Schools and hobbyists who teach feedback control need a small robot that falls over if the program is wrong. The product is a two-wheel self-balancing car chassis, complete with battery, controller and a load platform. Learners write their own balancing program, add sensors and boards, and load the car to see what changes.

It runs indoors on dry floors, over cables and door strips. It will fall forwards and backwards many times without load; the platform and what is under it must then stay off the floor. Fingers and loose tools must not reach the cells. One push must stop both wheels whatever the program does, and a wheel held fast must not burn anything. Programs are loaded with the car closed, and it talks by Bluetooth.

The maker is a small sheet-metal and electronics workshop. Assembly is by hand, and there is money for two moulds at most.

| Item | Target or limit |
|---|---|
| Volume | 2,000 a year |
| Works cost | €75 at most, tooling spread over three years |
| Size, upright | within 220 × 90 × 160 mm (width, depth, height) |
| Mass, unladen | 1.1 kg at most |
| Load, centred on the platform | 4 kg |
| Speed, level and unladen | 0.9 m/s or more |
| Ramp with full load | 5° |
| Ground clearance | 15 mm or more |
| Height for add-on boards under the platform | 35 mm or more |
| Supply | 11.1 V nominal; 2 h at an average of 9 W |
| Charging | 5 V from USB-C, within 8 h |
| Wheel fitting | 12 mm model-car hexagon |
| Sensor modules | four M3 fixings in a row under the front edge, inner pair 18.5 mm apart, outer pair 48 mm |

## Design

**What the wheels have to do**

I assume a car of 0.94 kg, so 4.94 kg with its load, or 48.5 N. On a 5° ramp the pull along the slope is 48.5 × sin 5° = 4.2 N. Unladen, the car must reach 0.9 m/s.

I take 67 mm tyres. Each wheel then needs 4.2 × 0.0335 / 2 = 0.071 N m on the ramp, and 0.9 m/s is 257 rpm. A bought 12 V brushed gearmotor with 30:1 spur gears gives 0.10 N m rated, 0.47 N m stalled and 330 rpm. From an 11.1 V pack and through a bridge I count on a tenth less: 0.09 N m and 297 rpm, or 1.04 m/s. The same motor at 50:1 would stop at about 0.63 m/s. At 15:1 it would give about 0.045 N m and fail on the ramp. So 30:1 it is, though near top speed little is left for catching the body.

The gearmotor's shaft lies 7 mm off its centre. I turn the shaft to the bottom, which puts the motor's centre 40.5 mm above the floor and leaves the 37 mm gearbox 22 mm clear. With the shaft on top, the gearbox would hang 8 mm above the floor and catch on door strips.

Each wheel overhangs its gearbox. The tyre's middle is 21.5 mm beyond the boss, so 24.2 N bends the 6 mm shaft with 520 N mm, or 25 MPa. The front bush carries 24.2 × 47 / 21 = 54 N on 6 × 9 mm, about 1 MPa, which suits oiled sintered bronze. An outer bearing would need a frame round the wheel, so I leave it out.

**One sheet that holds both motors in line**

The motors lie end to end under a deck. A cast base would need a third mould. A flat plate with two brackets has more pieces, and its screws would decide whether the shafts line up. I fold the base from one 2 mm sheet of aluminium 5052: a deck with a V-shaped cheek at each end. Laser cutting and a press brake need no mould or press tool at 2,000 a year, only a simple jig and mandrel, which also serves the cost aim.

The deck bends most between the four points that carry the battery box, 39 mm either side of the middle: 24.2 × 45.5 = 1,100 N mm. Two cable slots leave 38 mm of width, a section modulus of 25 mm³, so the stress is about 43 MPa. This alloy yields near 190 MPa, which leaves something for bumps.

The motor faces stand 117 mm apart and each motor reaches 53.4 mm inward with its encoder's socket, so only 10.2 mm is free between their tails. The second motor's shaft reaches 18.5 mm past its face and can't be threaded through a closed hole. A 6.5 mm gate below each boss hole lets the shaft come up from below; the motor then moves out by the length of its 4.5 mm boss. Six countersunk M3 × 5 screws hold each one and enter the gearbox by 3 mm, in threads 4 mm deep.

**Landing on the base**

Without power the car lies down, so I choose what lands. Two tabs folded inward from the edges of each cheek reach 41.5 mm from the middle, 60 mm up. With the tyres on the floor they touch at a tilt of 75.6°, front or back. The platform's edge is then still nearly 22 mm up, the box's rear 4.6 mm and the deck's edge 3.9 mm. If the car rolls on over these skids, four stops catch it: flat tongues of the battery box's lid, 12 mm wide with rounded corners, which reach 44 mm from the middle. A sensor module that sticks out past these skids will take the fall itself and needs a guard, which the model lacks.

**Cells and controller in a closed box**

Two hours at 9 W is 18 Wh. Three 18650 cells in series give 11.1 V × 2.2 Ah = 24 Wh in a sleeve of 70 × 56 × 19 mm. Strapped to an open deck, they would be within reach of fingers and tools. A moulded box would be the third mould again. I fold a tray and a cover from 1.5 mm steel. Steel lets me tap the M2 and M2.5 cover screws straight into the sheet, with three to four turns of thread. In aluminium the box would save about 160 g of an estimated 250 g, but the mass limit doesn't call for it and short threads would strip sooner.

The cover's lid lies on the tray's front and rear walls, so the load goes into the tray without passing through the cover's screws. The box is 91 mm wide, which leaves room beside the pack for a control board 27 mm wide. Above the box the board would take the learners' add-on space.

The board carries a Bluetooth module, a tilt sensor, two motor bridges, a step-down converter and a charger. Each bridge limits at 2.7 A, so both wheels held fast draw 5.4 A. Controller and sensor port can make that 6.3 A, within the board's 7 A fuse but past the pack's 6 A, so the bridges' limit must come down to 2.5 A. A resettable 1.1 A fuse in each motor's line ends a full stall. It trips only at about twice its rating, so the heat of a stall at part power has to be worked out. The red latching button stands out of the left side and switches a transistor in the plus line, so it stops both wheels without the program. USB-C, lamps and the sensor port open in the same side. The metal box would shut in the radio, so a short lead goes to a stub aerial outside. Charging at 0.4 A takes 2.2 / 0.4 = 5.5 h plus a taper, about 6 h.

**Platform**

Four hexagonal brass posts, 36 mm long, stand on 8 mm standoffs pressed into the lid. That leaves 42.5 mm for boards. The platform is a laser-cut acrylic plate of 93 × 77 × 2.5 mm. If only the 47 mm strip between the posts carries 40 N at mid-span, the stress is 40 × 58 / 4 / 49 = 12 MPa and the sag 0.9 mm. Two screws on a diagonal hold it, so it comes off quickly. For the same reason only two posts hold it back in a fall, and I give the posts an M3 stud at the foot, where the bending is greatest.

**Wheels**

This is where I spend the two moulds. The rim is ABS and the tyre natural rubber, with a foam ring cut from tube between them. A turned brass coupling takes the motor's shaft and ends in the 12 mm hexagon. Fully loaded, a tyre grips with about 24 × 0.8 × 0.0335 = 0.64 N m at a friction of 0.8. The motor therefore stalls before the tyre slips, and every joint must hold 0.47 N m. The tyre's beads are wedged in grooves in the rim for that.

A magnet ring with 11 pole pairs on each motor's rotor gives 11 × 30 × 4 = 1,320 counts a wheel turn, or 0.16 mm of travel a count.

**Cables and order of assembly**

Each motor has one ribbon of six AWG 24 wires. It rises through grommets in deck and tray, whose openings of 17.4 × 6.4 mm pass the 13.8 × 4.5 mm plug. No wire crosses a turning joint.

Standoffs and grommets go into the base, then both motors. The tray is screwed on from below, followed by the board, motor plugs, pack, liner and battery plug. Cover, aerial, posts and plate come next, and the wheels last, because each coupling's set screw is tightened before its tyre is on. For a new pack, the plate can stay on the posts: four screws free the cover. The pack is held by two stretch-release strips that pull out from under it.

**Check against the brief**

The model that follows has no legs to catch a loaded car. That need is missed, and it holds up the release.

- Volume: two moulds, rim and tyre, as allowed. About 9 cars a working day isn't shown; bending and assembly times have to be worked out.
- Works cost: not costed, which must be done before release. Bought gearmotors, folded sheet and a flat-cut platform serve it.
- Size: met, 195.5 × 88 × 140.5 mm over tyres, stops and screw heads. Legs that catch a loaded car will probably pass 90 mm, so I have to ask the buyer whether the limit counts with them fitted.
- Mass: met, about 0.95 kg by estimate.
- Load of 4 kg: met for strength when centred, 43 MPa in the deck against 190 and 12 MPa in the acrylic against about 70. Balancing with it is to be tested.
- Speed: met by calculation at the nominal 11.1 V, 1.04 m/s; a nearly empty pack gives less. How well the car balances at 0.9 m/s, with so little speed in reserve, is to be tested.
- Ramp: 0.071 N m for the slope alone against 0.09; rolling drag takes part of the rest, so to be tested.
- Ground clearance: met, 21 mm under the cheeks. From a standstill the 0.39 N m that 2.5 A gives lifts a loaded wheel over an edge of about 4 mm at most, so I have to ask the buyer how high the cables and door strips are.
- Add-on height: met, 42.5 mm.
- Supply and running time: met by calculation, 11.1 V and 24 Wh / 9 W = 2.7 h with a new pack.
- Charging: about 6 h by calculation, to be tested.
- Wheel hexagon and sensor fixings: met, 12 mm across flats and M3 at ±9.25 and ±24 mm.
- Cells out of reach: missed. Beside the wires the grommets leave gaps up to 6.4 mm wide under the pack's edge, where a thin tool can reach its sleeve; they need a filler round the wires before release.
- Closed-box programming, Bluetooth and stop button: provided for. The stall cut-out is to be tested, and how long the wheels run on after a stop.
- Unladen falls: met at rest by calculation. Skids 3 mm shorter would keep the platform 13 mm clear, but the box and the deck's edge less than 1 mm, which folding errors can use up. At 41.5 mm the car touches at 75.6°, with 33.5 + 29 × cos 75.6° − 38 × sin 75.6° = 3.9 mm under the deck's edge. It won't stay there: its centre of gravity, by estimate 30 mm above the axle, is then 41 mm up and 7 mm short of the skids' tips. Without stops, a lift of √(41² + 7²) − 41 = 0.6 mm would roll the car over them onto the platform, and the fall has just let it down 22 mm. The lid's stops reach 2.5 mm further out than the skids and sit 31.1 mm above their tips, so they catch the car at 90° − atan (2.5 / 31.1) = 85.4°. That leaves 2 + 11 × 2.5 / 31.1 = 2.9 mm under the box's rear and 3 + 75 × 2.5 / 31.1 = 9 mm under the platform's edge. Whether a hard fall rocks the car on past them is to be tested, as is repeated impact.

The weak spots are my own trades. A fall with 4 kg aboard isn't covered, and the load could come down on a hand or a foot. For loaded runs a hook-and-loop strap of 20 × 500 mm has to be packed with the car, but isn't in the model yet; it goes round load and platform from front to rear, between the posts. Such runs also need removable legs front and rear that clear the floor by 15 mm upright and catch the car at a small tilt, on smooth feet, because rubber would trip it; their reach and strength have to be worked out. The wheels overhang, the gearmotors have no seals, and there is no mechanical brake. The front cover screws take only 0.2 N m in their short threads, and a fall on the rear stops pulls at them with a force still to be worked out. The steel box is a quarter of the car's mass.

design.py (build123d, millimetres) builds the pieces and their assembly, and ends with product, the parts list, where each made piece names the folder of its shop programs. Part 1 of 2:

FILE: design.py
"""Two-wheel self-balancing car chassis: a folded base on two encoder gearmotors, a closed battery box and a top plate on brass posts."""
import math

from build123d import *


# Axes
TYRE_D, TYRE_W = 67, 26.5
AXLE_Z = TYRE_D / 2
WHEEL_X = 84.5
SHAFT_OFFSET = 7
MOTOR_Z = AXLE_Z + SHAFT_OFFSET
WHEEL_TURN = -8
TYRE_TURN = {-1: 6, 1: 13}
SIDES = (-1, 1)

# Fasteners
M2, M2_5, M3, M4 = 2, 2.5, 3, 4
PITCH = {M2: 0.4, M2_5: 0.45, M3: 0.5, M4: 0.7}
CLEAR, COARSE = {M2_5: 2.9, M3: 3.4}, {M2: 2.6, M2_5: 3.1}  # ISO 273 medium and coarse
PAN_HEAD = {M2: (4, 1.6), M2_5: (5, 2.1), M3: (5.6, 2.4), M4: (8, 3.1)}  # ISO 7045
FLAT_HEAD = 5.5  # ISO 7046 M3
STANDOFF_D = 4.2

# Base
BASE_L, BASE_W, BASE_T, BASE_R = 121, 76, 2, 2
BASE_TOP = 64.5
BASE_BEND = BASE_R + BASE_T
DECK_X, CHEEK_TOP = BASE_L / 2 - BASE_BEND, BASE_TOP - BASE_BEND
FACE_X = BASE_L / 2 - BASE_T
CHEEK_R, CHEEK_ANGLE = 19.4, 33.8
CHEEK_SIN, CHEEK_COS = math.sin(math.radians(CHEEK_ANGLE)), math.cos(math.radians(CHEEK_ANGLE))
CHEEK_Y = (CHEEK_R + (CHEEK_TOP - MOTOR_Z) * CHEEK_SIN) / CHEEK_COS
WINDOW = [(14.5, 58.3), (30, 58.3), (25.8, 51), (19.5, 51)]  # kept one thickness off the bends
WINDOW_R = 1.5
SKID_ROOT = (18.5, 36)  # along the cheek's edge, up from its round end
SKID_L, SKID_TOP, SKID_KNEE, SKID_FOOT = 12, 39.6, 25.5, 4.5
SKID_HOLE, SKID_HOLE_AT = 2.5, (4, 25.5)
BOSS_HOLE, SHAFT_GATE = 12.6, 6.5  # the gate lets the second motor in past the first
DECK_HOLE, DECK_HOLE_AT = 2.5, (51, 26)
PORT_D, PORT_AT = 19, (35.5, 13.5)
STRAP_SLOT, STRAP_SLOT_AT = (16, 7), (35.5, -11.5)
WIRE_SLOT, SLOT_X, RISER_X, RISER_Y = (19, 8), -15.2, -16.2, {-1: -20.5, 1: 23}  # in line through base, tray and board, and wide enough for a plug
GROMMET_WALL, GROMMET_RIM, GROMMET_LIP = 0.8, 1.2, 1
SENSOR_X, SENSOR_Y, SENSOR_STANDOFF = (-24, -9.25, 9.25, 24), -33, 8

# Battery box
BOX_L, BOX_W, BOX_H, BOX_T, BOX_R = 91, 74, 23.5, 1.5, 1
BOX_BEND = BOX_R + BOX_T
FOOT_AT, FOOT_STANDOFF = (39, 30), 6
FEET = [(s * FOOT_AT[0], t * FOOT_AT[1]) for s in SIDES for t in SIDES]
FLOOR_TOP = 1  # above the cover's lower edge
BOX_Z = BASE_TOP + FOOT_STANDOFF - FLOOR_TOP
BOX_TOP = BOX_Z + BOX_H
BOX_GAP = 0.2
FOLD_Y, RELIEF, EAR_DROP, EAR_SETBACK = 26, 1.5, 0.5, 0.3
FRONT_SCREW_X, FRONT_SCREW_Z = 18.75, 16.5
SIDE_SCREW_Y, SIDE_SCREW_Z = 31.3, 17.6
BAY_L, LID_LAP = 72, 0.5  # between the tray's walls, for a pack of 70 in its liner; the lid lies on the rear wall
BAY_FRONT = 2 * BOX_T - BOX_W / 2
TRAY_REAR = BAY_FRONT + BAY_L + BOX_T  # skids and stops keep it off the floor
TRAY_X, TRAY_H = BOX_L / 2 - BOX_T - BOX_GAP, BOX_H - BOX_T
FLOOR_Z = FLOOR_TOP - BOX_T
TAB_L, TAB_H, TAB_CHAMFER = 12.5, 18, 3
STOP_X, STOP_W, STOP_REACH, STOP_R = 34, 12, 44, 3  # tongues of the lid that catch the car before it rolls over its skids

# Ports in the left flank
SENSOR_PORT_Y, LAMP_Y, USB_Y, SWITCH_Y = -26.5, -17.3, -7.3, 3
PORTS = [(SENSOR_PORT_Y, 6.8, 11, 5), (LAMP_Y, 4.5, 3, 4.5), (USB_Y, 6.7, 13, 7.5)]  # y, z, wide, high; the last takes a USB-C plug's 12.35 x 6.5 grip
SWITCH_NOTCH, AERIAL_NOTCH = (4.6, 11.6), (12, 14.6)  # wide, high
AERIAL_Y, AERIAL_Z, AERIAL_HOLE = 30.5, 9.4, 6.6

# Posts and top plate
POST_X, POST_Y = 29, (-19, 28)
POST_AF, POST_L, POST_STUD, POST_TAP, POST_DRILL = 4.7, 36, 6, 6, 8
POST_NECK, POST_NECK_L, POST_NECK_R, POST_RAMP = 2.35, 1.5, 0.4, 0.6  # the M3 stud's undercut, just below the thread's root
POST_STANDOFF = 8
POST_Z = BOX_TOP - BOX_T + POST_STANDOFF
POSTS = [(s * POST_X, y) for y in POST_Y for s in SIDES]
TOP_L, TOP_W, TOP_T, TOP_R = 93, 77, 2.5, 2
TOP_Z = POST_Z + POST_L
TOP_WINDOW, TOP_WINDOW_X = (5.5, 9), -25.3
TOP_HOLE, TOP_HOLE_AT = 2.4, 14

# Gearmotor JGB37-520: z runs out along the shaft from the mounting face, y up
CASE_D, CASE_L, CASE_BORE, CASE_FRONT = 37, 20.5, 34.6, 4.5
BOSS_D, BOSS_L, BOLT_CIRCLE, BOLT_DEPTH = 12, 4.5, 31, 4
SHAFT_D, SHAFT_FLAT, SHAFT_END, FLAT_L = 6, 5.5, 18.5, 12
GEARBOX_L, BACK_SPIGOT = 22.5, 1
CAN_D, CAN_L, CAN_T, CAP_L, END_T = 33, 19, 1, 3, 1
CAP_KEY = (3, 2.5)
END_NOTCH, END_NOTCHES = (0.8, 2.5), 6  # deep, wide, round the end plate's rim
CAN_END = -GEARBOX_L - CAN_L
CAP_END = CAN_END - CAP_L
ROTOR_SHAFT, ROTOR_END = 2, -53.3
ROTOR_D, STACK, COIL_OVER, FIELD_BORE = 23, (-35.5, -27.5), 2.5, 24
COMMUTATOR_D, COMMUTATOR = 6, (-43.2, -39)
COMMUTATOR_TURN = 90  # from a tooth to its coil's slot, so that a brush bridges the coil at the middle of a magnet
BUSH_PLAY, END_PLAY = 0.04, 0.15
OUTPUT_BUSH, TAIL_D, SMALL_BUSH, PIN_D, HUB_D = 8, 3, 5, 2, 3.2
TERMINAL_Y, TERMINAL, TERMINAL_HOLE, COLLAR_D = 12, (1.8, 0.5), 2.1, 4
STAGES = [(0.4, 12, 30), (0.5, 12, 24), (0.5, 12, 24), (0.5, 12, 36)]  # module, pinion, wheel: 30:1
LAYERS = [(-19.2, -16.7), (-16.2, -13.7), (-13.2, -10.2), (-9.4, -CASE_FRONT - END_PLAY)]
SHIFT, BACKLASH, FIRST_PIN_ANGLE, SECOND_PIN_ANGLE = 0.3, 0.06, 175, 40
CENTRES = [m * (a + b) / 2 for m, a, b in STAGES]
GEAR_FLOOR = -CASE_L + BACK_SPIGOT

# Encoder
PCB_T = 1.6
ENCODER_D, ENCODER_BORE = 33, 6.6
ENCODER_Z = CAP_END - END_T - 0.8
MAGNET_D, MAGNET_L, MAGNET_GAP = 14, 3, 1.8
MAGNET_HUB, MAGNET_RIB, MAGNET_NECK, MAGNET_PRESS = 6, (7.5, 4, 1), (4.4, 1.8), 0.02
HALL_R, HALL_ANGLES = 5.9, (135, 225)  # 2.75 of the ring's 11 pole pairs apart
SOCKET_MOUTH = 13.6

# Motor plugs: TE HPI at 2.0 pitch, 3 A a contact on AWG 24
HPI_WAYS, HPI_PITCH, HPI_HOLE = 6, 2, 0.75
HPI_SIDE_SOCKET, HPI_TOP_SOCKET = (15.9, 5.5, 6), (13.9, 4.5, 6)  # long, thick, deep
HPI_PLUG, HPI_FLANGE = (12.6, 3.4, 6.9), (13.8, 4.5, 0.8)
HPI_STAND = 2  # of the plug beyond the socket
PIN_OFFSET = 0.55  # of a housing's middle from its row of pins

# Battery plug: JST VH, two poles, 10 A
VH_PITCH, VH_POST, VH_GRIP, VH_HOLE, VH_W, VH_H = 3.96, 1.14, 0.06, 1.7, 7.9, 7
VH_BACK, VH_FACE, VH_TIP, VH_END, VH_AXIS = -2, 5.7, 13.4, 18.7, 3.7  # along the plug from the row of pins, and above the board

# Power button, controller module and aerial
SWITCH_BODY, SWITCH_AXIS, SWITCH_PINS, SWITCH_HOLE = (9.5, 7, 7.5), 4, (2, 3.2), 0.9
STEM, STEM_L, BUTTON_D, BUTTON_L = 3.3, 6, 8, 7
MODULE, MODULE_T, MODULE_H, COAX_AT = 15.4, 0.8, 2.4, (-4.5, 6.1)  # ESP32-S3-MINI-1U
COAX_SOCKET, COAX_PLUG = (1.4, 0.85), (2, 1.55)  # W.FL (MHF III): across, and high above the module's board
COAX_Z = MODULE_T + COAX_PLUG[1] - 0.5
SMA_D, SMA_PITCH, SMA_L, SMA_AF, SMA_HEX, SMA_TAIL = 6.35, 0.706, 9.5, 8, 2, 8  # RP-SMA, 1/4-36
AERIAL_D, AERIAL_L, AERIAL_GRIP = 8, 18, 4.5

# Wheel: z runs outward from the rim's inner face
RIM_D, RIM_W, BARREL_D, BARREL_BORE = 52, 25, 49, 45.4
RIM_X = WHEEL_X - RIM_W / 2
LIP_T, BEAD_W, RIB_D, RIB_W = 1.5, 2.8, 51, 1.2
DRAFT = math.tan(math.radians(1))
HEX_AF, HEX_PLAY, HEX_Z, WEB_Z, WEB_T, HUB_R, HUB_HOLE = 12, 0.1, 5.5, 11.5, 2.2, 8.5, 4.2  # 12 mm model car hexagon
COLLAR_R, COLLAR_TOP = (4.3, 7), 15.5
SPOKES, SPOKE_W = 12, 2.8
SPOKE_ANGLES = [(k + 0.5) * 360 / SPOKES for k in range(SPOKES)]
SPOKE_TOP = [(COLLAR_R[1] - 0.5, COLLAR_TOP - 0.5), (16.5, 22.2), (BARREL_BORE / 2 + 0.8, 22.7)]  # radius, height
SPOKE_UNDER = [(HUB_R, 9), (16.5, 15), (BARREL_BORE / 2, 16)]
COUPLING_L, COUPLING_D, COUPLING_HEX, COUPLING_BORE_L, SET_SCREW_Z = 19, 11.8, 7, 13.2, 6
COUPLING_X = RIM_X + WEB_Z - COUPLING_L
TREAD_PITCHES, TREAD_DEPTH, SHOULDER_R = 24, 1, 3
CARCASS_T, BEAD_STRETCH, BEAD_SQUEEZE = 1.8, 0.4, 0.4  # the beads are wedged in their grooves against the stall torque
SIPE_W = 0.8
CENTRE_BLOCK = [(-2, -1.6), (3.6, -1.6), (3.6, -4.2), (5.2, -5.6), (7, -3.4), (6.3, -2), (6.3, 0.3), (5, 1.6), (-2, 1.6)]  # across, along
CENTRE_SIPE = [(-0.8, 0), (4.2, 0), (5, -0.9), (5, -2.6)]
SHOULDER_BLOCK = [(14, -3.75), (9, -3.75), (7.4, -1.9), (7.4, 1.9), (9, 3.75), (14, 3.75)]
SHOULDER_SIPE = [(14.5, -1.5), (9.9, -1.5), (9.3, -0.8), (9.3, 0.8), (9.9, 1.5), (14.5, 1.5)]
CENTRE_TURN, SHOULDER_TURN = 3.8, 5.4  # degrees from the middle of a pitch
INSERT_W, INSERT_BORE = 14, 47.5  # stretched 3% over the barrel

CELL_PITCH, PACK_H, PACK_L = 18.5, 19, 70
PACK_AT = (13.5, BAY_FRONT + BAY_L / 2)
STRIP_W, STRIP_T, STRIP_R, STRIP_TAB, STRIP_Y = 12, 0.5, 1.5, 13, 15
LINER_T, LINER_R, LINER_FLAP, LINER_CORNER, LINER_GAP = 0.4, 0.4, 17, 3, (8, 7)
PACK_Z = BOX_Z + FLOOR_TOP + STRIP_T
BOARD_X, BOARD_Y, BOARD_STANDOFF = (-43.3, -16.3), (-33.2, 37.2), 4
BOARD_Z = BOX_Z + FLOOR_Z + BOARD_STANDOFF
BOARD_HOLE, BOARD_HOLES = 2.7, [(-30, -29.9), (-38.3, -16.6), (-23.6, 19)]
BOARD_NOTCH, BOARD_CORNER = (2.3, 15.6), (-33.6, 23.8)
MOTOR_SOCKET_X, POWER_SOCKET_AT, MODULE_AT = -24, (-21.3, -10.5), (-34.8, 15.2)
MOTOR_SOCKET_Y = {-1: RISER_Y[-1], 1: 29.5}  # the right one leaves room to draw the battery plug off with its leads
SWITCH_AT = (BOARD_X[0] + 0.3 + SWITCH_BODY[0] / 2, SWITCH_Y)
WIRE_D, WIRE_PITCH, WIRE_BEND = 1.3, 1.4, 3.9  # AWG 24
LEAD_D, LEAD_BEND, LEAD_PITCH = 1.7, 5.2, 2.4  # AWG 20
COAX_D, COAX_BEND, COAX_TAIL = 0.81, 4, 2.8
SOLDER_TAIL = 3
WIRE_X = FACE_X + ENCODER_Z - PCB_T - HPI_SIDE_SOCKET[1] / 2 + PIN_OFFSET

UP = (Align.CENTER, Align.CENTER, Align.MIN)
DOWN = (Align.CENTER, Align.CENTER, Align.MAX)
AHEAD = (Align.CENTER, Align.MIN, Align.MIN)


def polar(radius, angle):
    return Vector(radius * math.cos(math.radians(angle)), radius * math.sin(math.radians(angle)))


def heading(a, b):
    return math.degrees(math.atan2(b.Y - a.Y, b.X - a.X))


def gear_axes():
    """Rotor, the three pins and the output shaft, as seen on the gearbox's face."""
    first, out = polar(CENTRES[0], FIRST_PIN_ANGLE), Vector(0, -SHAFT_OFFSET)
    second = first + polar(CENTRES[1], SECOND_PIN_ANGLE)
    span = (second - out).length
    swing = math.degrees(math.acos((span**2 + CENTRES[3] ** 2 - CENTRES[2] ** 2) / (2 * span * CENTRES[3])))
    return [Vector(0, 0), first, second, out + polar(CENTRES[3], heading(out, second) - swing), out]


AXES = gear_axes()
BOLTS = [polar(BOLT_CIRCLE / 2, 60 * k) for k in range(6)]  # JGB37 face: six M3 on a 31 circle
MOTOR_HOLES = [(BASE_L / 2, p.X, MOTOR_Z + p.Y) for p in BOLTS]


def bend_section(inner, thickness):
    """A quarter ring in the first quadrant."""
    with BuildSketch() as section:
        Circle(inner + thickness)
        Circle(inner, mode=Mode.SUBTRACT)
        Rectangle(inner + thickness, inner + thickness, align=Align.MIN, mode=Mode.INTERSECT)
    return section.sketch


def bend(centre, first, second, length, inner, thickness):
    """A sheet's bend about centre, between the outward directions first and second; it runs along first x second."""
    plane = Plane(centre, x_dir=first, z_dir=Vector(first).cross(Vector(second)))
    with BuildPart() as corner:
        extrude(plane * bend_section(inner, thickness), amount=length, dir=plane.z_dir)
    return corner.part


# ---- Base


def deck_outline():
    with BuildSketch() as deck:
        RectangleRounded(2 * DECK_X, BASE_W, 1)
        with GridLocations(2 * DECK_HOLE_AT[0], 2 * DECK_HOLE_AT[1], 2, 2):
            Circle(DECK_HOLE / 2, mode=Mode.SUBTRACT)
        with Locations(FEET):
            Circle(CLEAR[M2_5] / 2, mode=Mode.SUBTRACT)
        with Locations([(x, SENSOR_Y) for x in SENSOR_X]):
            Circle(STANDOFF_D / 2, mode=Mode.SUBTRACT)
        for s in SIDES:
            with Locations((s * PORT_AT[0], PORT_AT[1])):
                Circle(PORT_D / 2, mode=Mode.SUBTRACT)
            with Locations((s * STRAP_SLOT_AT[0], STRAP_SLOT_AT[1])):
                RectangleRounded(*STRAP_SLOT, 2, mode=Mode.SUBTRACT)
            with Locations((SLOT_X, RISER_Y[s])):
                SlotOverall(*WIRE_SLOT, rotation=90, mode=Mode.SUBTRACT)
    return deck.sketch


def cheek_outline():
    """A cheek in y and z."""
    y, z = CHEEK_R * CHEEK_COS, MOTOR_Z - CHEEK_R * CHEEK_SIN
    with BuildSketch() as window:
        Polygon(*WINDOW[::-1], align=None)
        fillet(window.vertices(), WINDOW_R)
    with BuildSketch() as cheek:
        with BuildLine():
            Polyline((y, z), (CHEEK_Y, CHEEK_TOP), (-CHEEK_Y, CHEEK_TOP), (-y, z))
            ThreePointArc((-y, z), (0, MOTOR_Z - CHEEK_R), (y, z))
        make_face()
        with Locations((0, AXLE_Z)):
            Circle(BOSS_HOLE / 2, mode=Mode.SUBTRACT)
            Rectangle(SHAFT_GATE, CHEEK_R, align=(Align.CENTER, Align.MAX), mode=Mode.SUBTRACT)
        add([window.sketch, window.sketch.mirror(Plane.YZ)], mode=Mode.SUBTRACT)
    return cheek.sketch


def skid_outline():
    """A skid tab: x from the end of its bend, y along the cheek's edge."""
    with BuildSketch() as skid:
        Polygon((0, SKID_ROOT[0]), (SKID_FOOT, SKID_ROOT[0]), (SKID_L, SKID_KNEE), (SKID_L, SKID_TOP), (0, SKID_TOP), align=None)
        fillet(skid.vertices().filter_by(lambda v: v.X > 1), 2)
        with Locations(SKID_HOLE_AT):
            Circle(SKID_HOLE / 2, mode=Mode.SUBTRACT)
    return skid.sketch


def make_base():
    out, along = Vector(0, CHEEK_COS, -CHEEK_SIN), Vector(0, CHEEK_SIN, CHEEK_COS)
    edge = Vector(DECK_X, 0, MOTOR_Z) + out * CHEEK_R
    with BuildPart() as skid:
        add(bend(edge + along * SKID_ROOT[0], (1, 0, 0), out, SKID_ROOT[1] - SKID_ROOT[0], BASE_R, BASE_T))
        extrude(Plane(edge + out * BASE_BEND, x_dir=(-1, 0, 0), z_dir=out) * skid_outline(), amount=BASE_T, dir=-out)
    with BuildPart() as base:
        add(bend((DECK_X, CHEEK_Y, CHEEK_TOP), (1, 0, 0), (0, 0, 1), 2 * CHEEK_Y, BASE_R, BASE_T))
        extrude(Plane.YZ.offset(FACE_X) * cheek_outline(), amount=BASE_T, dir=(1, 0, 0))
        with Locations([Plane(at, z_dir=(1, 0, 0)) for at in MOTOR_HOLES]):
            CounterSinkHole(CLEAR[M3] / 2, FLAT_HEAD / 2, BASE_T + 1, 90)
        add([skid.part, skid.part.mirror(Plane.XZ)])
        mirror(about=Plane.YZ)
        extrude(Plane.XY.offset(BASE_TOP) * deck_outline(), amount=BASE_T, dir=(0, 0, -1))
    return base.part


# ---- Battery box: z = 0 is the cover's lower edge

COVER_X, COVER_FOLD_Z = BOX_L / 2 - BOX_BEND, BOX_H - BOX_BEND
WALL_Y = BOX_W / 2 - BOX_BEND
INSIDE_Y = BOX_W / 2 - BOX_T
EAR_TOP = BOX_H - EAR_DROP


def lid_outline():
    with BuildSketch() as lid:
        with Locations([(s * STOP_X, 0) for s in SIDES]):
            RectangleRounded(STOP_W, 2 * STOP_REACH, STOP_R)
        with Locations((0, BOX_GAP - INSIDE_Y)):
            Rectangle(2 * (COVER_X - EAR_SETBACK), BOX_T - BOX_GAP + BAY_L + LID_LAP, align=(Align.CENTER, Align.MIN))
        Rectangle(2 * COVER_X, 2 * FOLD_Y)
        with GridLocations(2 * COVER_X, 2 * FOLD_Y + RELIEF, 2, 2):
            SlotOverall(2 * RELIEF, RELIEF, mode=Mode.SUBTRACT)
        with Locations(POSTS):
            Circle(STANDOFF_D / 2, mode=Mode.SUBTRACT)
    return lid.sketch


def flank_outline(side):
    """A side of the cover in y and z. The right one ends where the front wall folds off it."""
    front = -WALL_Y if side > 0 else -BOX_W / 2
    with BuildSketch() as flank:
        with Locations((front, 0)):
            Rectangle(BOX_W / 2 - front, EAR_TOP, align=Align.MIN)
        fillet(flank.vertices().filter_by(lambda v: v.X > 0), 1)
        with Locations((0, COVER_FOLD_Z)):
            Rectangle(2 * (FOLD_Y + RELIEF), BOX_BEND, align=(Align.CENTER, Align.MIN), mode=Mode.SUBTRACT)
        with Locations([(s * SIDE_SCREW_Y, SIDE_SCREW_Z) for s in SIDES]):
            Circle(COARSE[M2] / 2, mode=Mode.SUBTRACT)
        if side < 0:
            for y, z, width, height in PORTS:
                with Locations((y, z)):
                    RectangleRounded(width, height, 1, mode=Mode.SUBTRACT)
            with Locations((SWITCH_Y, 0)):
                RectangleRounded(SWITCH_NOTCH[0], 2 * SWITCH_NOTCH[1], 1, mode=Mode.SUBTRACT)
            with Locations((BOX_W / 2, 0)):
                RectangleRounded(2 * AERIAL_NOTCH[0], 2 * AERIAL_NOTCH[1], 2, mode=Mode.SUBTRACT)
            fillet(flank.vertices().filter_by(lambda v: abs(v.Y) < 0.1 and abs(v.X) < FOLD_Y), 1)
    return flank.sketch


def front_outline():
    """The cover's front wall in x and z."""
    with BuildSketch() as front:
        with Locations((COVER_X, 0)):
            Rectangle(COVER_X + BOX_L / 2 - BOX_T - BOX_GAP, EAR_TOP, align=(Align.MAX, Align.MIN))
        with Locations([(s * STOP_X, EAR_TOP) for s in SIDES]):  # the lid's stops pass over the wall here
            Rectangle(STOP_W + 2 * BOX_GAP, 2 * (EAR_TOP - TRAY_H + BOX_GAP), mode=Mode.SUBTRACT)
        with Locations([(s * FRONT_SCREW_X, FRONT_SCREW_Z) for s in SIDES]):
            Circle(COARSE[M2_5] / 2, mode=Mode.SUBTRACT)
    return front.sketch


def make_box_cover():
    with BuildPart() as cover:
        extrude(Plane.XY.offset(BOX_H) * lid_outline(), amount=BOX_T, dir=(0, 0, -1))
        for s in SIDES:
            add(bend((s * COVER_X, s * FOLD_Y, COVER_FOLD_Z), (s, 0, 0), (0, 0, 1), 2 * FOLD_Y, BOX_R, BOX_T))
            extrude(Plane.YZ.offset(s * BOX_L / 2) * flank_outline(s), amount=BOX_T, dir=(-s, 0, 0))
        add(bend((COVER_X, -WALL_Y, 0), (0, -1, 0), (1, 0, 0), EAR_TOP, BOX_R, BOX_T))
        extrude(Plane.XZ.offset(BOX_W / 2) * front_outline(), amount=BOX_T, dir=(0, 1, 0))
    return cover.part


BACK_X, BACK_Y, APRON_Y, WALL_FOOT = TRAY_X - BOX_BEND, TRAY_REAR - BOX_BEND, INSIDE_Y - BOX_BEND, FLOOR_Z + BOX_BEND
TRAY_HOLES = FEET + BOARD_HOLES


def floor_outline(holes):
    with BuildSketch() as floor:
        with Locations((0, BACK_Y)):
            Rectangle(2 * (TRAY_X - BOX_GAP), BACK_Y + APRON_Y, align=(Align.CENTER, Align.MAX))
        fillet(floor.vertices(), 1.5)
        with Locations([(SLOT_X, y) for y in RISER_Y.values()]):
            SlotOverall(*WIRE_SLOT, rotation=90, mode=Mode.SUBTRACT)
        with Locations(holes):
            Circle(STANDOFF_D / 2, mode=Mode.SUBTRACT)
    return floor.sketch


def back_outline():
    """The tray's rear wall, from the end of its bend along y."""
    with BuildSketch() as back:
        Rectangle(2 * BACK_X, TRAY_H - WALL_FOOT, align=(Align.CENTER, Align.MIN))
    return back.sketch


def tongue_outline(width, length):
    """A wall or tab of the tray, from the end of its bend along y."""
    with BuildSketch() as tongue:
        Rectangle(width, length, align=(Align.CENTER, Align.MIN))
        fillet(tongue.vertices().group_by(Axis.Y)[-1], 1.5)
    return tongue.sketch


def tab_outline(side):
    """A tab of the rear wall, x upward; its upper corner is cut back from the inside of the cover's bend. The left one carries the aerial."""
    with BuildSketch() as tab:
        add(tongue_outline(TAB_H, TAB_L))
        with Locations((TAB_H / 2, TAB_L)):
            RegularPolygon(TAB_CHAMFER, 4, mode=Mode.SUBTRACT)
        if side < 0:
            with Locations((AERIAL_Z - TRAY_H + TAB_H / 2, BACK_Y - AERIAL_Y)):
                Circle(AERIAL_HOLE / 2, mode=Mode.SUBTRACT)
    return tab.sketch


def apron_outline():
    """The tray's front wall, which lies behind the cover's."""
    return tongue_outline(2 * BACK_X, TRAY_H - WALL_FOOT)


TRAY_THREADS = [*[(M2, Vector(s * TRAY_X, SIDE_SCREW_Y, SIDE_SCREW_Z), Vector(-s, 0, 0)) for s in SIDES],
                *[(M2_5, Vector(s * FRONT_SCREW_X, -INSIDE_Y, FRONT_SCREW_Z), Vector(0, 1, 0)) for s in SIDES]]  # size, mouth, way in


def make_box_tray():
    with BuildPart() as tray:
        extrude(Plane.XY.offset(FLOOR_Z) * floor_outline(TRAY_HOLES), amount=BOX_T, dir=(0, 0, 1))
        add(bend((BACK_X, BACK_Y, WALL_FOOT), (0, 1, 0), (0, 0, -1), 2 * BACK_X, BOX_R, BOX_T))
        extrude(Plane((0, TRAY_REAR, WALL_FOOT), x_dir=(1, 0, 0), z_dir=(0, -1, 0)) * back_outline(), amount=BOX_T, dir=(0, -1, 0))
        add(bend((-BACK_X, -APRON_Y, WALL_FOOT), (0, -1, 0), (0, 0, -1), 2 * BACK_X, BOX_R, BOX_T))
        extrude(Plane((0, -INSIDE_Y, WALL_FOOT), x_dir=(1, 0, 0), z_dir=(0, -1, 0)) * apron_outline(), amount=BOX_T, dir=(0, 1, 0))
        for s in SIDES:
            add(bend((s * BACK_X, BACK_Y, TRAY_H - TAB_H / 2 - s * TAB_H / 2), (s, 0, 0), (0, 1, 0), TAB_H, BOX_R, BOX_T))
            tab = Plane((s * TRAY_X, BACK_Y, TRAY_H - TAB_H / 2), x_dir=(0, 0, 1), z_dir=(1, 0, 0))
            extrude(tab * tab_outline(s), amount=BOX_T, dir=(-s, 0, 0))
        for size, mouth, way in TRAY_THREADS:
            with Locations(Plane(mouth, z_dir=-way)):
                Hole(size / 2, BOX_T)
    return tray.part


# ---- Posts and top plate


def make_post():
    """An M3 stud below, where a fall bends it most, and an M2.5 thread above."""
    corner, core = POST_AF / math.sqrt(3), M2_5 - PITCH[M2_5]
    with BuildPart() as post:
        with BuildSketch(Plane.XZ) as section:
            Polygon((0, -POST_STUD), (M3 / 2 - PITCH[M3], -POST_STUD), (M3 / 2, PITCH[M3] - POST_STUD), (M3 / 2, -POST_NECK_L), (POST_NECK / 2, POST_RAMP - POST_NECK_L),
                    (POST_NECK / 2, 0), (corner - 0.5, 0), (corner + 0.1, 0.6), (corner + 0.1, POST_L - 0.6), (corner - 0.5, POST_L),
                    (M2_5 / 2, POST_L), (M2_5 / 2, POST_L - POST_TAP), (core / 2, POST_L - POST_TAP), (core / 2, POST_L - POST_DRILL),
                    (0, POST_L - POST_DRILL - 0.6), align=None)
            fillet(section.vertices().sort_by_distance((POST_NECK / 2, 0, 0))[0], POST_NECK_R)
        revolve(axis=Axis.Z)
        with BuildSketch(Plane.XY.offset(-POST_STUD)):
            RegularPolygon(POST_AF / 2, 6, major_radius=False)
        extrude(amount=POST_STUD + POST_L, mode=Mode.INTERSECT)
    return post.part


def top_outline():
    with BuildSketch() as top:
        RectangleRounded(TOP_L, TOP_W, TOP_R)
        with Locations(POSTS):
            Circle(CLEAR[M2_5] / 2, mode=Mode.SUBTRACT)
        with Locations([(s * TOP_HOLE_AT, s * TOP_HOLE_AT) for s in SIDES]):
            Circle(TOP_HOLE / 2, mode=Mode.SUBTRACT)
        with Locations((TOP_WINDOW_X, 0)):
            RectangleRounded(*TOP_WINDOW, 0.5, mode=Mode.SUBTRACT)
    return top.sketch


def make_top_plate():
    with BuildPart() as plate:
        extrude(top_outline(), amount=TOP_T)
    return plate.part


# ---- Wheel


def make_coupling():
    corner, neck = HEX_AF / math.sqrt(3), COUPLING_L - COUPLING_HEX
    with BuildPart() as coupling:
        with BuildSketch(Plane.XZ):
            Polygon((SHAFT_D / 2 + 0.4, 0), (COUPLING_D / 2 - 0.5, 0), (COUPLING_D / 2, 0.5), (COUPLING_D / 2, neck), (corner + 0.1, neck + corner + 0.1 - COUPLING_D / 2),
                    (corner + 0.1, COUPLING_L - 1.2), (corner - 1.1, COUPLING_L), (M4 / 2, COUPLING_L), (M4 / 2, COUPLING_BORE_L + 0.6),
                    (SHAFT_D / 2 + 0.01, COUPLING_BORE_L), (SHAFT_D / 2 + 0.01, 0.4), align=None)  # slip fit on the 6 mm motor shaft
        revolve(axis=Axis.Z)
        with BuildSketch():
            RegularPolygon(HEX_AF / 2, 6, major_radius=False)
        extrude(amount=COUPLING_L, mode=Mode.INTERSECT)
        with Locations(Plane((0, 0, SET_SCREW_Z), z_dir=(0, 1, 0))):
            Cylinder(M3 / 2, HEX_AF, align=UP, mode=Mode.SUBTRACT)
    return coupling.part


def make_rim():
    lip, seat, rib, bore = RIM_D / 2, BARREL_D / 2, RIB_D / 2, BARREL_BORE / 2
    waist, hub_waist, face = SPOKE_UNDER[-1][1], SPOKE_UNDER[0][1], WEB_Z + WEB_T
    groove = [(lip - 0.3, 0), (lip, 0.3), (lip, LIP_T - 0.1), (seat, LIP_T), (seat, LIP_T + BEAD_W),
              (rib, LIP_T + BEAD_W + 0.1), (rib, LIP_T + BEAD_W + RIB_W - 0.1), (seat, LIP_T + BEAD_W + RIB_W)]
    thin = SPOKE_W / 2 - DRAFT * (RIM_W - HEX_Z)
    with BuildPart() as dish:
        with BuildSketch(Plane.XZ):
            Polygon((SPOKE_TOP[0][0], face - 0.5), (HUB_R - 0.8, face - 0.5), (HUB_R - 0.8, hub_waist), *SPOKE_UNDER, (SPOKE_TOP[-1][0], waist), *SPOKE_TOP[::-1], align=None)
        revolve(axis=Axis.Z)
    with BuildPart() as spokes:
        with BuildSketch(*[Plane(polar(SPOKE_TOP[0][0] - 0.5, a), x_dir=polar(1, a + 90), z_dir=polar(1, a)) for a in SPOKE_ANGLES]):
            Polygon((-SPOKE_W / 2, HEX_Z), (SPOKE_W / 2, HEX_Z), (thin, RIM_W), (-thin, RIM_W), align=None)
        extrude(amount=lip)
        add(dish.part, mode=Mode.INTERSECT)
    with BuildPart() as rim:
        with BuildSketch(Plane.XZ):
            Polygon((bore + DRAFT * waist + 0.7, 0), *groove, *[(r, RIM_W - z) for r, z in groove[::-1]],
                    (bore + DRAFT * (RIM_W - waist) + 0.3, RIM_W), (bore + DRAFT * (RIM_W - waist), RIM_W - 0.3), (bore, waist), (bore + DRAFT * waist, 0.7), align=None)
            Polygon((HUB_HOLE / 2, HEX_Z), (HUB_R - 0.1, HEX_Z), (HUB_R, hub_waist), (HUB_R - 0.15, face), (COLLAR_R[1], COLLAR_TOP),
                    (COLLAR_R[0] + 0.1, COLLAR_TOP), (COLLAR_R[0], face), (HUB_HOLE / 2, face), align=None)
        revolve(axis=Axis.Z)
        fillet(rim.edges().filter_by(GeomType.CIRCLE).filter_by(lambda e: abs(e.radius - seat) < 0.01), 0.4)
        add(spokes.part)
        with BuildSketch(Plane.XY.offset(WEB_Z)):
            RegularPolygon((HEX_AF + HEX_PLAY) / 2, 6, major_radius=False)
        extrude(amount=HEX_Z - WEB_Z, taper=-0.6, mode=Mode.SUBTRACT)
    return rim.part


def tread_block(outline, sipe):
    with BuildSketch() as block:
        Polygon(*outline, align=None)
        with BuildLine():
            Polyline(*sipe)
            offset(amount=SIPE_W / 2, kind=Kind.INTERSECTION)
        make_face(mode=Mode.SUBTRACT)
    return block.sketch


CROWN_R, CROWN_FLAT = TYRE_D / 2 - TREAD_DEPTH, TYRE_W / 2 - SHOULDER_R


def tyre_carcass():
    """The tyre under its tread: crown, side walls with two rings each, and beads. z = 0 is the middle."""
    side, lip, seat, heel = TYRE_W / 2 - 0.2, RIM_D / 2 + 0.1, (BARREL_D - BEAD_STRETCH) / 2, RIM_W / 2 - LIP_T
    toe, liner = heel - BEAD_W - BEAD_SQUEEZE, CROWN_R - CARCASS_T
    with BuildPart() as carcass:
        with BuildSketch(Plane.XZ):
            with BuildLine():
                Line((CROWN_R, 0), (CROWN_R, side - SHOULDER_R))
                RadiusArc((CROWN_R, side - SHOULDER_R), (CROWN_R - SHOULDER_R, side), -SHOULDER_R)
                Polyline((CROWN_R - SHOULDER_R, side), (lip + 2.5, side), (lip + 2.2, side + 0.2), (lip + 1.9, side - 0.05), (lip + 1.5, side - 0.1), (lip + 1.2, side + 0.05),
                         (lip + 0.9, side - 0.25), (lip, RIM_W / 2), (lip, heel), (seat, heel), (seat, toe), (lip + 0.3, toe), (lip + 2, heel - 0.2))
                ThreePointArc((lip + 2, heel - 0.2), (liner - 0.6, heel), (liner, CROWN_FLAT - 0.6))
                Line((liner, CROWN_FLAT - 0.6), (liner, 0))
                mirror(about=Plane.XZ)
            make_face()
        revolve(axis=Axis.Z)
    return carcass.part


def make_tyre():
    top, half, root = TYRE_D / 2, TYRE_W / 2, CROWN_R - SHOULDER_R
    with BuildPart() as band:
        with BuildSketch(Plane.XZ):
            with BuildLine():
                Line((top, 0), (top, CROWN_FLAT))
                RadiusArc((top, CROWN_FLAT), (top - SHOULDER_R, half), -SHOULDER_R)
                Polyline((top - SHOULDER_R, half), (root, half - 1), (CROWN_R - 1, CROWN_FLAT), (CROWN_R - 1, 0))
                mirror(about=Plane.XZ)
            make_face()
        revolve(axis=Axis.Z)
    with BuildPart() as tyre:
        for outline, sipe, turn in ((CENTRE_BLOCK, CENTRE_SIPE, CENTRE_TURN), (SHOULDER_BLOCK, SHOULDER_SIPE, SHOULDER_TURN)):
            outward = [(s, polar(1, 360 * k / TREAD_PITCHES - s * turn)) for k in range(TREAD_PITCHES) for s in SIDES]
            with BuildSketch(*[Plane(out * (root - 0.5), x_dir=(0, 0, s), z_dir=out) for s, out in outward]):
                add(tread_block(outline, sipe))
        extrude(amount=SHOULDER_R + 2 * TREAD_DEPTH, clean=False)
        add(band.part, mode=Mode.INTERSECT, clean=False)
        add(tyre_carcass(), clean=False)
    return tyre.part


INSERT_D = TYRE_D - 2 * (TREAD_DEPTH + CARCASS_T)


def make_tyre_insert():
    with BuildPart() as insert:
        Cylinder(INSERT_D / 2, INSERT_W)
        Hole(INSERT_BORE / 2)
    return insert.part


# ---- Gearmotor, bought as one unit


def gear_outline(module, teeth, shift, first_tooth):
    """Involute teeth of 20 degrees; first_tooth is the angle at which one of them points."""
    pressure, r = math.radians(20), module * teeth / 2
    base, tip, root = r * math.cos(pressure), r + module * (1 + shift), r - module * (1.25 - shift)
    half = (module * (math.pi / 2 + 2 * shift * math.tan(pressure)) - BACKLASH / 2) / (2 * r) + math.tan(pressure) - pressure
    start = max(base, root + 0.05)
    flank = [(q, math.degrees(half - math.tan(math.acos(base / q)) + math.acos(base / q))) for q in (start, (start + tip) / 2, tip)]
    with BuildSketch() as gear:
        with BuildLine():
            for k in range(teeth):
                at = first_tooth + 360 * k / teeth
                rise, fall = [polar(q, at - a) for q, a in flank], [polar(q, at + a) for q, a in flank[::-1]]
                ThreePointArc(*rise)
                Line(rise[-1], fall[0])
                ThreePointArc(*fall)
                after = at + 360 / teeth - flank[0][1]
                Polyline(fall[-1], polar(root, at + flank[0][1]), polar(root, after), polar(start, after))
        make_face()
    return gear.sketch


def pinion_outline(stage):
    module, teeth, _ = STAGES[stage]
    return gear_outline(module, teeth, SHIFT, heading(AXES[stage], AXES[stage + 1]))


def wheel_outline(stage, turned=0):
    module, _, teeth = STAGES[stage]
    return gear_outline(module, teeth, -SHIFT, heading(AXES[stage + 1], AXES[stage]) + 180 / teeth - turned)


def make_gear_case():
    with BuildPart() as case:
        Cylinder(CASE_D / 2, CASE_L, align=DOWN)
        chamfer(case.edges().filter_by(GeomType.CIRCLE), 0.4)
        with Locations(AXES[-1]):
            Cylinder(BOSS_D / 2, BOSS_L, align=UP)
        chamfer(case.edges().group_by(Axis.Z)[-1], 0.5)
        with Locations((0, 0, -CASE_FRONT)):
            Cylinder(CASE_BORE / 2, CASE_L, align=DOWN, mode=Mode.SUBTRACT)
            with Locations(AXES[1:-1]):
                Cylinder(PIN_D / 2, 2, align=UP, mode=Mode.SUBTRACT)
        with Locations(AXES[-1]):
            Hole(OUTPUT_BUSH / 2)
        with Locations(BOLTS):
            Hole(M3 / 2, BOLT_DEPTH)
    return case.part


def make_gear_plate():
    with BuildPart() as plate:
        with Locations((0, 0, -GEARBOX_L)):
            Cylinder(CASE_D / 2, GEARBOX_L - CASE_L, align=UP)
            chamfer(plate.edges().group_by(Axis.Z)[0], 0.8)
            Cylinder(CASE_BORE / 2, GEARBOX_L + GEAR_FLOOR, align=UP)
        with Locations((0, 0, GEAR_FLOOR)):
            with Locations(AXES[0], AXES[-1]):
                Hole(SMALL_BUSH / 2)
            with Locations(AXES[1:-1]):
                Hole(PIN_D / 2, 2)
    return plate.part


def make_bush(outside, shaft, length):
    with BuildPart() as bush:
        Cylinder(outside / 2, length, align=UP)
        Hole((shaft + BUSH_PLAY) / 2)
    return bush.part


def make_gear_pin():
    with BuildPart() as pin:
        Cylinder(PIN_D / 2, -CASE_FRONT - GEAR_FLOOR + 4, align=UP)
    return pin.part


def make_cluster_gear(stage):
    """The wheel of this stage with the pinion of the next."""
    low, high = LAYERS[stage]
    with BuildPart() as gear:
        with Locations((0, 0, GEAR_FLOOR + END_PLAY)):
            Cylinder(HUB_D / 2, -CASE_FRONT - GEAR_FLOOR - 2 * END_PLAY, align=UP)
        extrude(Plane.XY.offset(low) * wheel_outline(stage), amount=high - low, dir=(0, 0, 1))
        extrude(Plane.XY.offset(high) * pinion_outline(stage + 1), amount=LAYERS[stage + 1][1] - high, dir=(0, 0, 1))
        Hole((PIN_D + BUSH_PLAY) / 2)
    return gear.part


def make_output_shaft():
    low, high = LAYERS[-1]
    with BuildPart() as shaft:
        with BuildSketch(Plane.XZ):
            Polygon((0, 0.5 - GEARBOX_L), (TAIL_D / 2, 0.5 - GEARBOX_L), (TAIL_D / 2, GEAR_FLOOR + END_PLAY), (TAIL_D / 2 + 0.5, GEAR_FLOOR + END_PLAY), (TAIL_D / 2 + 0.5, low),
                    (SHAFT_D / 2, low), (SHAFT_D / 2, SHAFT_END - 0.4), (SHAFT_D / 2 - 0.4, SHAFT_END), (0, SHAFT_END), align=None)
        revolve(axis=Axis.Z)
        extrude(Plane.XY.offset(low) * wheel_outline(3, WHEEL_TURN), amount=high - low, dir=(0, 0, 1))
        with Locations((0, SHAFT_FLAT - SHAFT_D / 2, SHAFT_END)):
            Box(SHAFT_D, SHAFT_D, FLAT_L, align=(Align.CENTER, Align.MIN, Align.MAX), mode=Mode.SUBTRACT)
    return shaft.part


def make_motor_can():
    with BuildPart() as can:
        with Locations((0, 0, CAN_END)):
            Cylinder(CAN_D / 2, CAN_L, align=UP)
            fillet(can.edges().group_by(Axis.Z)[-1], 1.2)
            Cylinder(CAN_D / 2 - CAN_T, CAN_L - CAN_T, align=UP, mode=Mode.SUBTRACT)
            Box(CAN_D, CAP_KEY[1], CAP_KEY[0], align=(Align.MIN, Align.CENTER, Align.MIN), mode=Mode.SUBTRACT)
        Hole(SMALL_BUSH / 2)
    return can.part


def make_field_magnet():
    with BuildPart() as magnet:
        with BuildSketch(Plane.XZ):
            with Locations((FIELD_BORE / 2, sum(STACK) / 2)):
                Rectangle(CAN_D / 2 - CAN_T - FIELD_BORE / 2, STACK[1] - STACK[0] + 2 * COIL_OVER, align=(Align.MIN, Align.CENTER))
        revolve(axis=Axis.Z, revolution_arc=130)
    return magnet.part


POLE_W, POLE_SHOE, YOKE_D, COIL_R = 3.5, 1.5, 7, (3.9, 8.4)


def make_rotor():
    with BuildPart() as rotor:
        with BuildSketch(Plane.XY.offset(STACK[0])):
            Circle(ROTOR_D / 2)
            Circle(ROTOR_D / 2 - POLE_SHOE, mode=Mode.SUBTRACT)
            with PolarLocations(ROTOR_D / 2, 3, 60):
                Rectangle(2 * POLE_W, 2, mode=Mode.SUBTRACT)
            with PolarLocations(0, 3):
                Rectangle(ROTOR_D / 2 - POLE_SHOE / 2, POLE_W, align=(Align.MIN, Align.CENTER))
            Circle(YOKE_D / 2)
        extrude(amount=STACK[1] - STACK[0])
        with Locations((0, 0, ROTOR_END)):
            Cylinder(ROTOR_SHAFT / 2, LAYERS[0][1] - ROTOR_END, align=UP)
        with Locations((0, 0, STACK[1])):
            Cylinder(HUB_D / 2, -GEARBOX_L - CAN_T - END_PLAY - STACK[1], align=UP)
        extrude(Plane.XY.offset(LAYERS[0][0]) * pinion_outline(0), amount=LAYERS[0][1] - LAYERS[0][0], dir=(0, 0, 1))
    return rotor.part


def make_rotor_coil():
    height = STACK[1] - STACK[0]
    with BuildPart() as coil:
        with BuildSketch(Plane.YZ.offset(COIL_R[0])):
            with Locations((0, sum(STACK) / 2)):
                RectangleRounded(POLE_W + 2 * COIL_OVER, height + 2 * COIL_OVER, COIL_OVER)
                Rectangle(POLE_W, height, mode=Mode.SUBTRACT)
        extrude(amount=COIL_R[1] - COIL_R[0])
    return coil.part


def make_commutator():
    with BuildPart() as commutator:
        with Locations((0, 0, COMMUTATOR[0])):
            Cylinder(COMMUTATOR_D / 2, COMMUTATOR[1] - COMMUTATOR[0], align=UP)
            with PolarLocations(COMMUTATOR_D / 2, 3, COMMUTATOR_TURN):
                Box(1, 0.3, COMMUTATOR[1] - COMMUTATOR[0], align=UP, mode=Mode.SUBTRACT)
            Hole(ROTOR_SHAFT / 2)
    return commutator.part


def make_brush_cap():
    with BuildPart() as cap:
        with Locations((0, 0, CAP_END)):
            Cylinder(CAN_D / 2, CAP_L, align=UP)
            Box(CAN_D, CAP_KEY[1], CAP_L + CAP_KEY[0], align=(Align.MIN, Align.CENTER, Align.MIN))
            Cylinder(CAN_D / 2, 2 * CAN_L, mode=Mode.INTERSECT)
            Cylinder(CAN_D / 2 - CAN_T, CAP_L + 2, align=UP)
            with GridLocations(0, 2 * TERMINAL_Y, 1, 2):
                Cylinder(COLLAR_D / 2, CAP_END - ENCODER_Z, align=DOWN)
        with Locations((0, 0, CAP_END + 1)):
            Cylinder(CAN_D / 2 - CAN_T - 1.2, CAN_L, align=UP, mode=Mode.SUBTRACT)
        with Locations((0, 0, CAP_END)):
            Hole(SMALL_BUSH / 2)
            with GridLocations(0, 2 * TERMINAL_Y, 1, 2):
                Box(*TERMINAL, CAN_L, mode=Mode.SUBTRACT)
    return cap.part


def make_brush():
    """A carbon on its spring arm, and the terminal that the encoder board is soldered to."""
    level, end = sum(COMMUTATOR) / 2, ENCODER_Z - PCB_T - 1
    with BuildPart() as brush:
        with BuildSketch(Plane.XY.offset(level - 1)):
            with Locations((COMMUTATOR_D / 2 + 1.5, 0)):
                Rectangle(4, 2.4)
            Circle(COMMUTATOR_D / 2 + 0.02, mode=Mode.SUBTRACT)
            Polygon((5.8, 0), (6.2, 0), (6.2, 6), (0.9, TERMINAL_Y + 0.2), (0.5, TERMINAL_Y), (5.8, 5.9), align=None)
        extrude(amount=2)
        with Locations((0, TERMINAL_Y, end)):
            Box(*TERMINAL, level + 1 - end, align=UP)
    return brush.part


def make_motor_end_plate():
    with BuildPart() as plate:
        with Locations((0, 0, CAP_END)):
            Cylinder(CAN_D / 2, END_T, align=DOWN)
            Cylinder(SMALL_BUSH / 2 + 0.5, END_T + 1.5, align=DOWN)
            Hole(SMALL_BUSH / 2)
            with GridLocations(0, 2 * TERMINAL_Y, 1, 2):
                Hole(COLLAR_D / 2)
            with PolarLocations(CAN_D / 2, END_NOTCHES, 180 / END_NOTCHES):
                Box(2 * END_NOTCH[0], END_NOTCH[1], END_T, align=DOWN, mode=Mode.SUBTRACT)
    return plate.part


# ---- Boards, plugs and supply


def make_encoder_board():
    with BuildPart() as board:
        Cylinder(ENCODER_D / 2, PCB_T, align=UP)
        Hole(ENCODER_BORE / 2)
        with GridLocations(0, 2 * TERMINAL_Y, 1, 2):
            Hole(TERMINAL_HOLE / 2)
    return board.part


def make_magnet_ring():
    with BuildPart() as ring:
        Cylinder(MAGNET_D / 2, MAGNET_L, align=UP)
        chamfer(ring.edges().filter_by(GeomType.CIRCLE), 0.3)
        Hole(MAGNET_HUB / 2)
        with Locations((0, 0, MAGNET_L / 2)):
            Box(*MAGNET_RIB, mode=Mode.SUBTRACT)
    return ring.part


def make_magnet_hub():
    """The ring is moulded round it and its rib; it takes the press on the rotor's shaft, which the brittle ring would not."""
    with BuildPart() as hub:
        Cylinder(MAGNET_HUB / 2, MAGNET_L, align=UP)
        with Locations((0, 0, MAGNET_L / 2)):
            Box(*MAGNET_RIB)
        Cylinder(MAGNET_NECK[0] / 2, MAGNET_NECK[1], align=DOWN)
        Hole((ROTOR_SHAFT - MAGNET_PRESS) / 2)
        chamfer(hub.edges().group_by(Axis.Z)[0], 0.3)
    return hub.part


def board_outline():
    with BuildSketch() as outline:
        with Locations((BOARD_X[0], BOARD_Y[0])):
            Rectangle(BOARD_X[1] - BOARD_X[0], BOARD_Y[1] - BOARD_Y[0], align=Align.MIN)
        with Locations([(BOARD_X[1], y) for y in RISER_Y.values()]):
            Rectangle(2 * BOARD_NOTCH[0], BOARD_NOTCH[1], mode=Mode.SUBTRACT)
        with Locations(BOARD_CORNER):
            Rectangle(BOX_L, BOX_W, align=(Align.MAX, Align.MIN), mode=Mode.SUBTRACT)
        fillet(outline.vertices(), 1)
    return outline.sketch


def make_control_board():
    with BuildPart() as board:
        extrude(board_outline(), amount=PCB_T, dir=(0, 0, 1))
        with Locations(BOARD_HOLES):
            Hole(BOARD_HOLE / 2)
        with Locations([(MOTOR_SOCKET_X, y) for y in MOTOR_SOCKET_Y.values()]):
            with GridLocations(0, HPI_PITCH, 1, HPI_WAYS):
                Hole(HPI_HOLE / 2)
        with Locations(POWER_SOCKET_AT):
            with GridLocations(VH_PITCH, 0, 2, 1):
                Hole(VH_HOLE / 2)
        with Locations(SWITCH_AT):
            with GridLocations(*SWITCH_PINS, 3, 2):
                Hole(SWITCH_HOLE / 2)
    return board.part


def make_socket(size, tail):
    """A shrouded header that opens toward +z, with a keyway; tail is the length of its solder pins."""
    floor = size[2] + HPI_STAND - HPI_PLUG[2]
    with BuildPart() as socket:
        with Locations((PIN_OFFSET, 0, 0)):
            Box(size[1], size[0], size[2], align=UP)
        with Locations((PIN_OFFSET, 0, floor)):
            Box(HPI_PLUG[1], HPI_PLUG[0], HPI_PLUG[2], align=UP, mode=Mode.SUBTRACT)
            Box(size[1], HPI_PLUG[0] / 3, HPI_PLUG[2], align=(Align.MIN, Align.CENTER, Align.MIN), mode=Mode.SUBTRACT)
        with Locations((0, 0, -tail)):
            with GridLocations(0, HPI_PITCH, 1, HPI_WAYS):
                Cylinder(0.3, tail + size[2] - 1, align=UP)
    return socket.part


def make_plug():
    """A crimp housing; z = 0 is the face that its wires leave."""
    long, thick, deep = HPI_PLUG
    with BuildPart() as housing:
        with Locations((PIN_OFFSET, 0, 0)):
            Box(thick, long, deep, align=DOWN)
            Box(HPI_FLANGE[1], HPI_FLANGE[0], HPI_FLANGE[2], align=DOWN)
        with Locations((PIN_OFFSET, 0, -HPI_STAND)):
            Box(thick / 2 + 0.4, long / 3 - 0.2, deep - HPI_STAND, align=(Align.MIN, Align.CENTER, Align.MAX))
        with Locations((0, 0, -HPI_STAND - 0.5)):
            with GridLocations(0, HPI_PITCH, 1, HPI_WAYS):
                Cylinder(0.3, deep, align=DOWN, mode=Mode.SUBTRACT)
    return housing.part


def make_battery_socket():
    """A side-entry header whose posts point along +y, under the wall that keys and locks the plug."""
    with BuildPart() as socket:
        with Locations((0, VH_BACK, 0)):
            Box(VH_W, VH_FACE - VH_BACK, VH_H, align=AHEAD)
        with Locations((0, VH_FACE - 2, VH_H)):
            Box(VH_W - 2, VH_TIP - VH_FACE, 1.2, align=AHEAD)
        with GridLocations(VH_PITCH, 0, 2, 1):
            Box(VH_POST, VH_POST, SOLDER_TAIL, align=DOWN)
            with Locations((0, VH_FACE, VH_AXIS - VH_POST / 2)):
                Box(VH_POST, VH_TIP - VH_FACE, VH_POST, align=AHEAD)
    return socket.part


def make_battery_plug():
    with BuildPart() as housing:
        with Locations((0, VH_FACE, 0.4)):
            Box(VH_W, VH_END - VH_FACE, VH_H - 0.4, align=AHEAD)
        with Locations((0, VH_TIP - 1.5, VH_H)):
            Box(VH_W - 3, 4, 2.4, align=AHEAD)
        with Locations((0, VH_FACE, VH_AXIS - VH_POST / 2)):
            with GridLocations(VH_PITCH, 0, 2, 1):
                Box(VH_POST - VH_GRIP, VH_TIP - VH_FACE + 0.5, VH_POST, align=AHEAD, mode=Mode.SUBTRACT)
    return housing.part

def make_power_switch():
    """A latching push switch; its stem leaves toward -x."""
    with BuildPart() as switch:
        Box(*SWITCH_BODY, align=UP)
        with GridLocations(*SWITCH_PINS, 3, 2):
            Cylinder(0.3, SOLDER_TAIL, align=DOWN)
        with Locations((0, 0, SWITCH_AXIS)):
            Box(SWITCH_BODY[0], STEM, STEM, align=(Align.MAX, Align.CENTER, Align.CENTER), mode=Mode.SUBTRACT)
    return switch.part


def make_power_button():
    """The switch's stem and cap, latched in; z = 0 is the switch's front."""
    with BuildPart() as button:
        with Locations((0, 0, STEM_L)):
            Cylinder(BUTTON_D / 2, BUTTON_L, align=UP)
            fillet(button.edges().group_by(Axis.Z)[-1], 1)
            Box(STEM, STEM, STEM_L + SWITCH_BODY[0] / 3, align=DOWN)
    return button.part


def make_controller_module():
    with BuildPart() as module:
        with BuildSketch():
            Rectangle(MODULE - 1.2, MODULE - 1.2)
            with Locations(COAX_AT):
                Rectangle(6, 5, mode=Mode.SUBTRACT)
        extrude(amount=MODULE_H)
        Box(MODULE, MODULE, MODULE_T, align=UP)
        with Locations(COAX_AT):
            Cylinder(COAX_SOCKET[0] / 2, MODULE_T + COAX_SOCKET[1], align=UP)
    return module.part


def make_aerial_plug():
    """W.FL; its cable leaves toward +y, where the module's shield is open, and z = 0 is the module's underside."""
    with BuildPart() as plug:
        with Locations((0, 0, MODULE_T + COAX_PLUG[1])):
            Cylinder(COAX_PLUG[0] / 2, COAX_PLUG[1] - 0.3, align=DOWN)
            Box(1.2, COAX_TAIL, 1, align=(Align.CENTER, Align.MIN, Align.MAX))
        Cylinder(COAX_SOCKET[0] / 2, MODULE_T + COAX_SOCKET[1], align=UP, mode=Mode.SUBTRACT)
    return plug.part


def make_aerial_socket():
    """A bulkhead socket; z = 0 is the face that bears on the sheet."""
    with BuildPart() as socket:
        with BuildSketch():
            RegularPolygon(SMA_AF / 2, 6, major_radius=False)
        extrude(amount=-SMA_HEX)
        Cylinder(1.6, SMA_TAIL, align=DOWN)
        Cylinder(SMA_D / 2, SMA_L, align=UP)
        chamfer(socket.edges().group_by(Axis.Z)[-1], 0.4)
    return socket.part


def make_aerial_nut():
    with BuildPart() as nut:
        with BuildSketch():
            RegularPolygon(SMA_AF / 2, 6, major_radius=False)
        extrude(amount=SMA_HEX)
        Hole(SMA_D / 2)
    return nut.part


def make_aerial():
    with BuildPart() as aerial:
        Cylinder(AERIAL_D / 2, AERIAL_L, align=UP)
        fillet(aerial.edges().group_by(Axis.Z)[-1], 2.5)
        Cylinder(SMA_D / 2, AERIAL_GRIP, align=UP, mode=Mode.SUBTRACT)
    return aerial.part


def make_grommet(sheet):
    """z = 0 is the sheet's underside."""
    with BuildPart() as grommet:
        with BuildSketch(Plane.XY.offset(-GROMMET_LIP), Plane.XY.offset(sheet)):
            SlotOverall(*[size + 2 * GROMMET_RIM for size in WIRE_SLOT], rotation=90)
        extrude(amount=GROMMET_LIP)
        with BuildSketch():
            SlotOverall(*WIRE_SLOT, rotation=90)
        extrude(amount=sheet)
        with BuildSketch():
            SlotOverall(*[size - 2 * GROMMET_WALL for size in WIRE_SLOT], rotation=90)
        extrude(amount=sheet + GROMMET_LIP, both=True, mode=Mode.SUBTRACT)
    return grommet.part


def make_battery_pack():
    """Three 18650 cells side by side in a sleeve."""
    with BuildPart() as pack:
        with BuildSketch(Plane.XZ):
            with Locations((0, PACK_H / 2)):
                SlotCenterToCenter(2 * CELL_PITCH, PACK_H)
        extrude(amount=PACK_L / 2, both=True)
        fillet(pack.edges().filter_by(Axis.Y, reverse=True), 1)
    return pack.part


def make_battery_strip():
    """Sticks under the pack; its tab stands up on the right, where the open box lets it be drawn out level."""
    end = CELL_PITCH + PACK_H / 2 + 1 - STRIP_R
    with BuildPart() as strip:
        with Locations((-CELL_PITCH, 0, 0)):
            Box(CELL_PITCH + end, STRIP_W, STRIP_T, align=(Align.MIN, Align.CENTER, Align.MIN))
        add(bend((end, -STRIP_W / 2, STRIP_R + STRIP_T), (1, 0, 0), (0, 0, -1), STRIP_W, STRIP_R, STRIP_T))
        with Locations((end + STRIP_R, 0, STRIP_R + STRIP_T)):
            Box(STRIP_T, STRIP_W, STRIP_TAB, align=(Align.MIN, Align.CENTER, Align.MIN))
    return strip.part


LINER_X, LINER_Y = CELL_PITCH + PACK_H / 2 - LINER_R, PACK_L / 2 - LINER_R
END_FLAP, SIDE_FLAP = LINER_X - LINER_CORNER, LINER_Y - LINER_CORNER
LINER_FOLDS = [((-END_FLAP, -LINER_Y), (END_FLAP, -LINER_Y)), ((LINER_X, -SIDE_FLAP), (LINER_X, SIDE_FLAP)), ((END_FLAP, LINER_Y), (-END_FLAP, LINER_Y)),
               ((-LINER_X, SIDE_FLAP), (-LINER_X, LINER_GAP[1] / 2)), ((-LINER_X, -LINER_GAP[1] / 2), (-LINER_X, -SIDE_FLAP))]


def liner_outline():
    """The liner's top, with a gap for the pack's leads."""
    with BuildSketch() as top:
        Rectangle(2 * LINER_X, 2 * LINER_Y)
        chamfer(top.vertices(), LINER_CORNER)
        with Locations((-LINER_X, 0)):
            Rectangle(2 * LINER_GAP[0], LINER_GAP[1], mode=Mode.SUBTRACT)
    return top.sketch
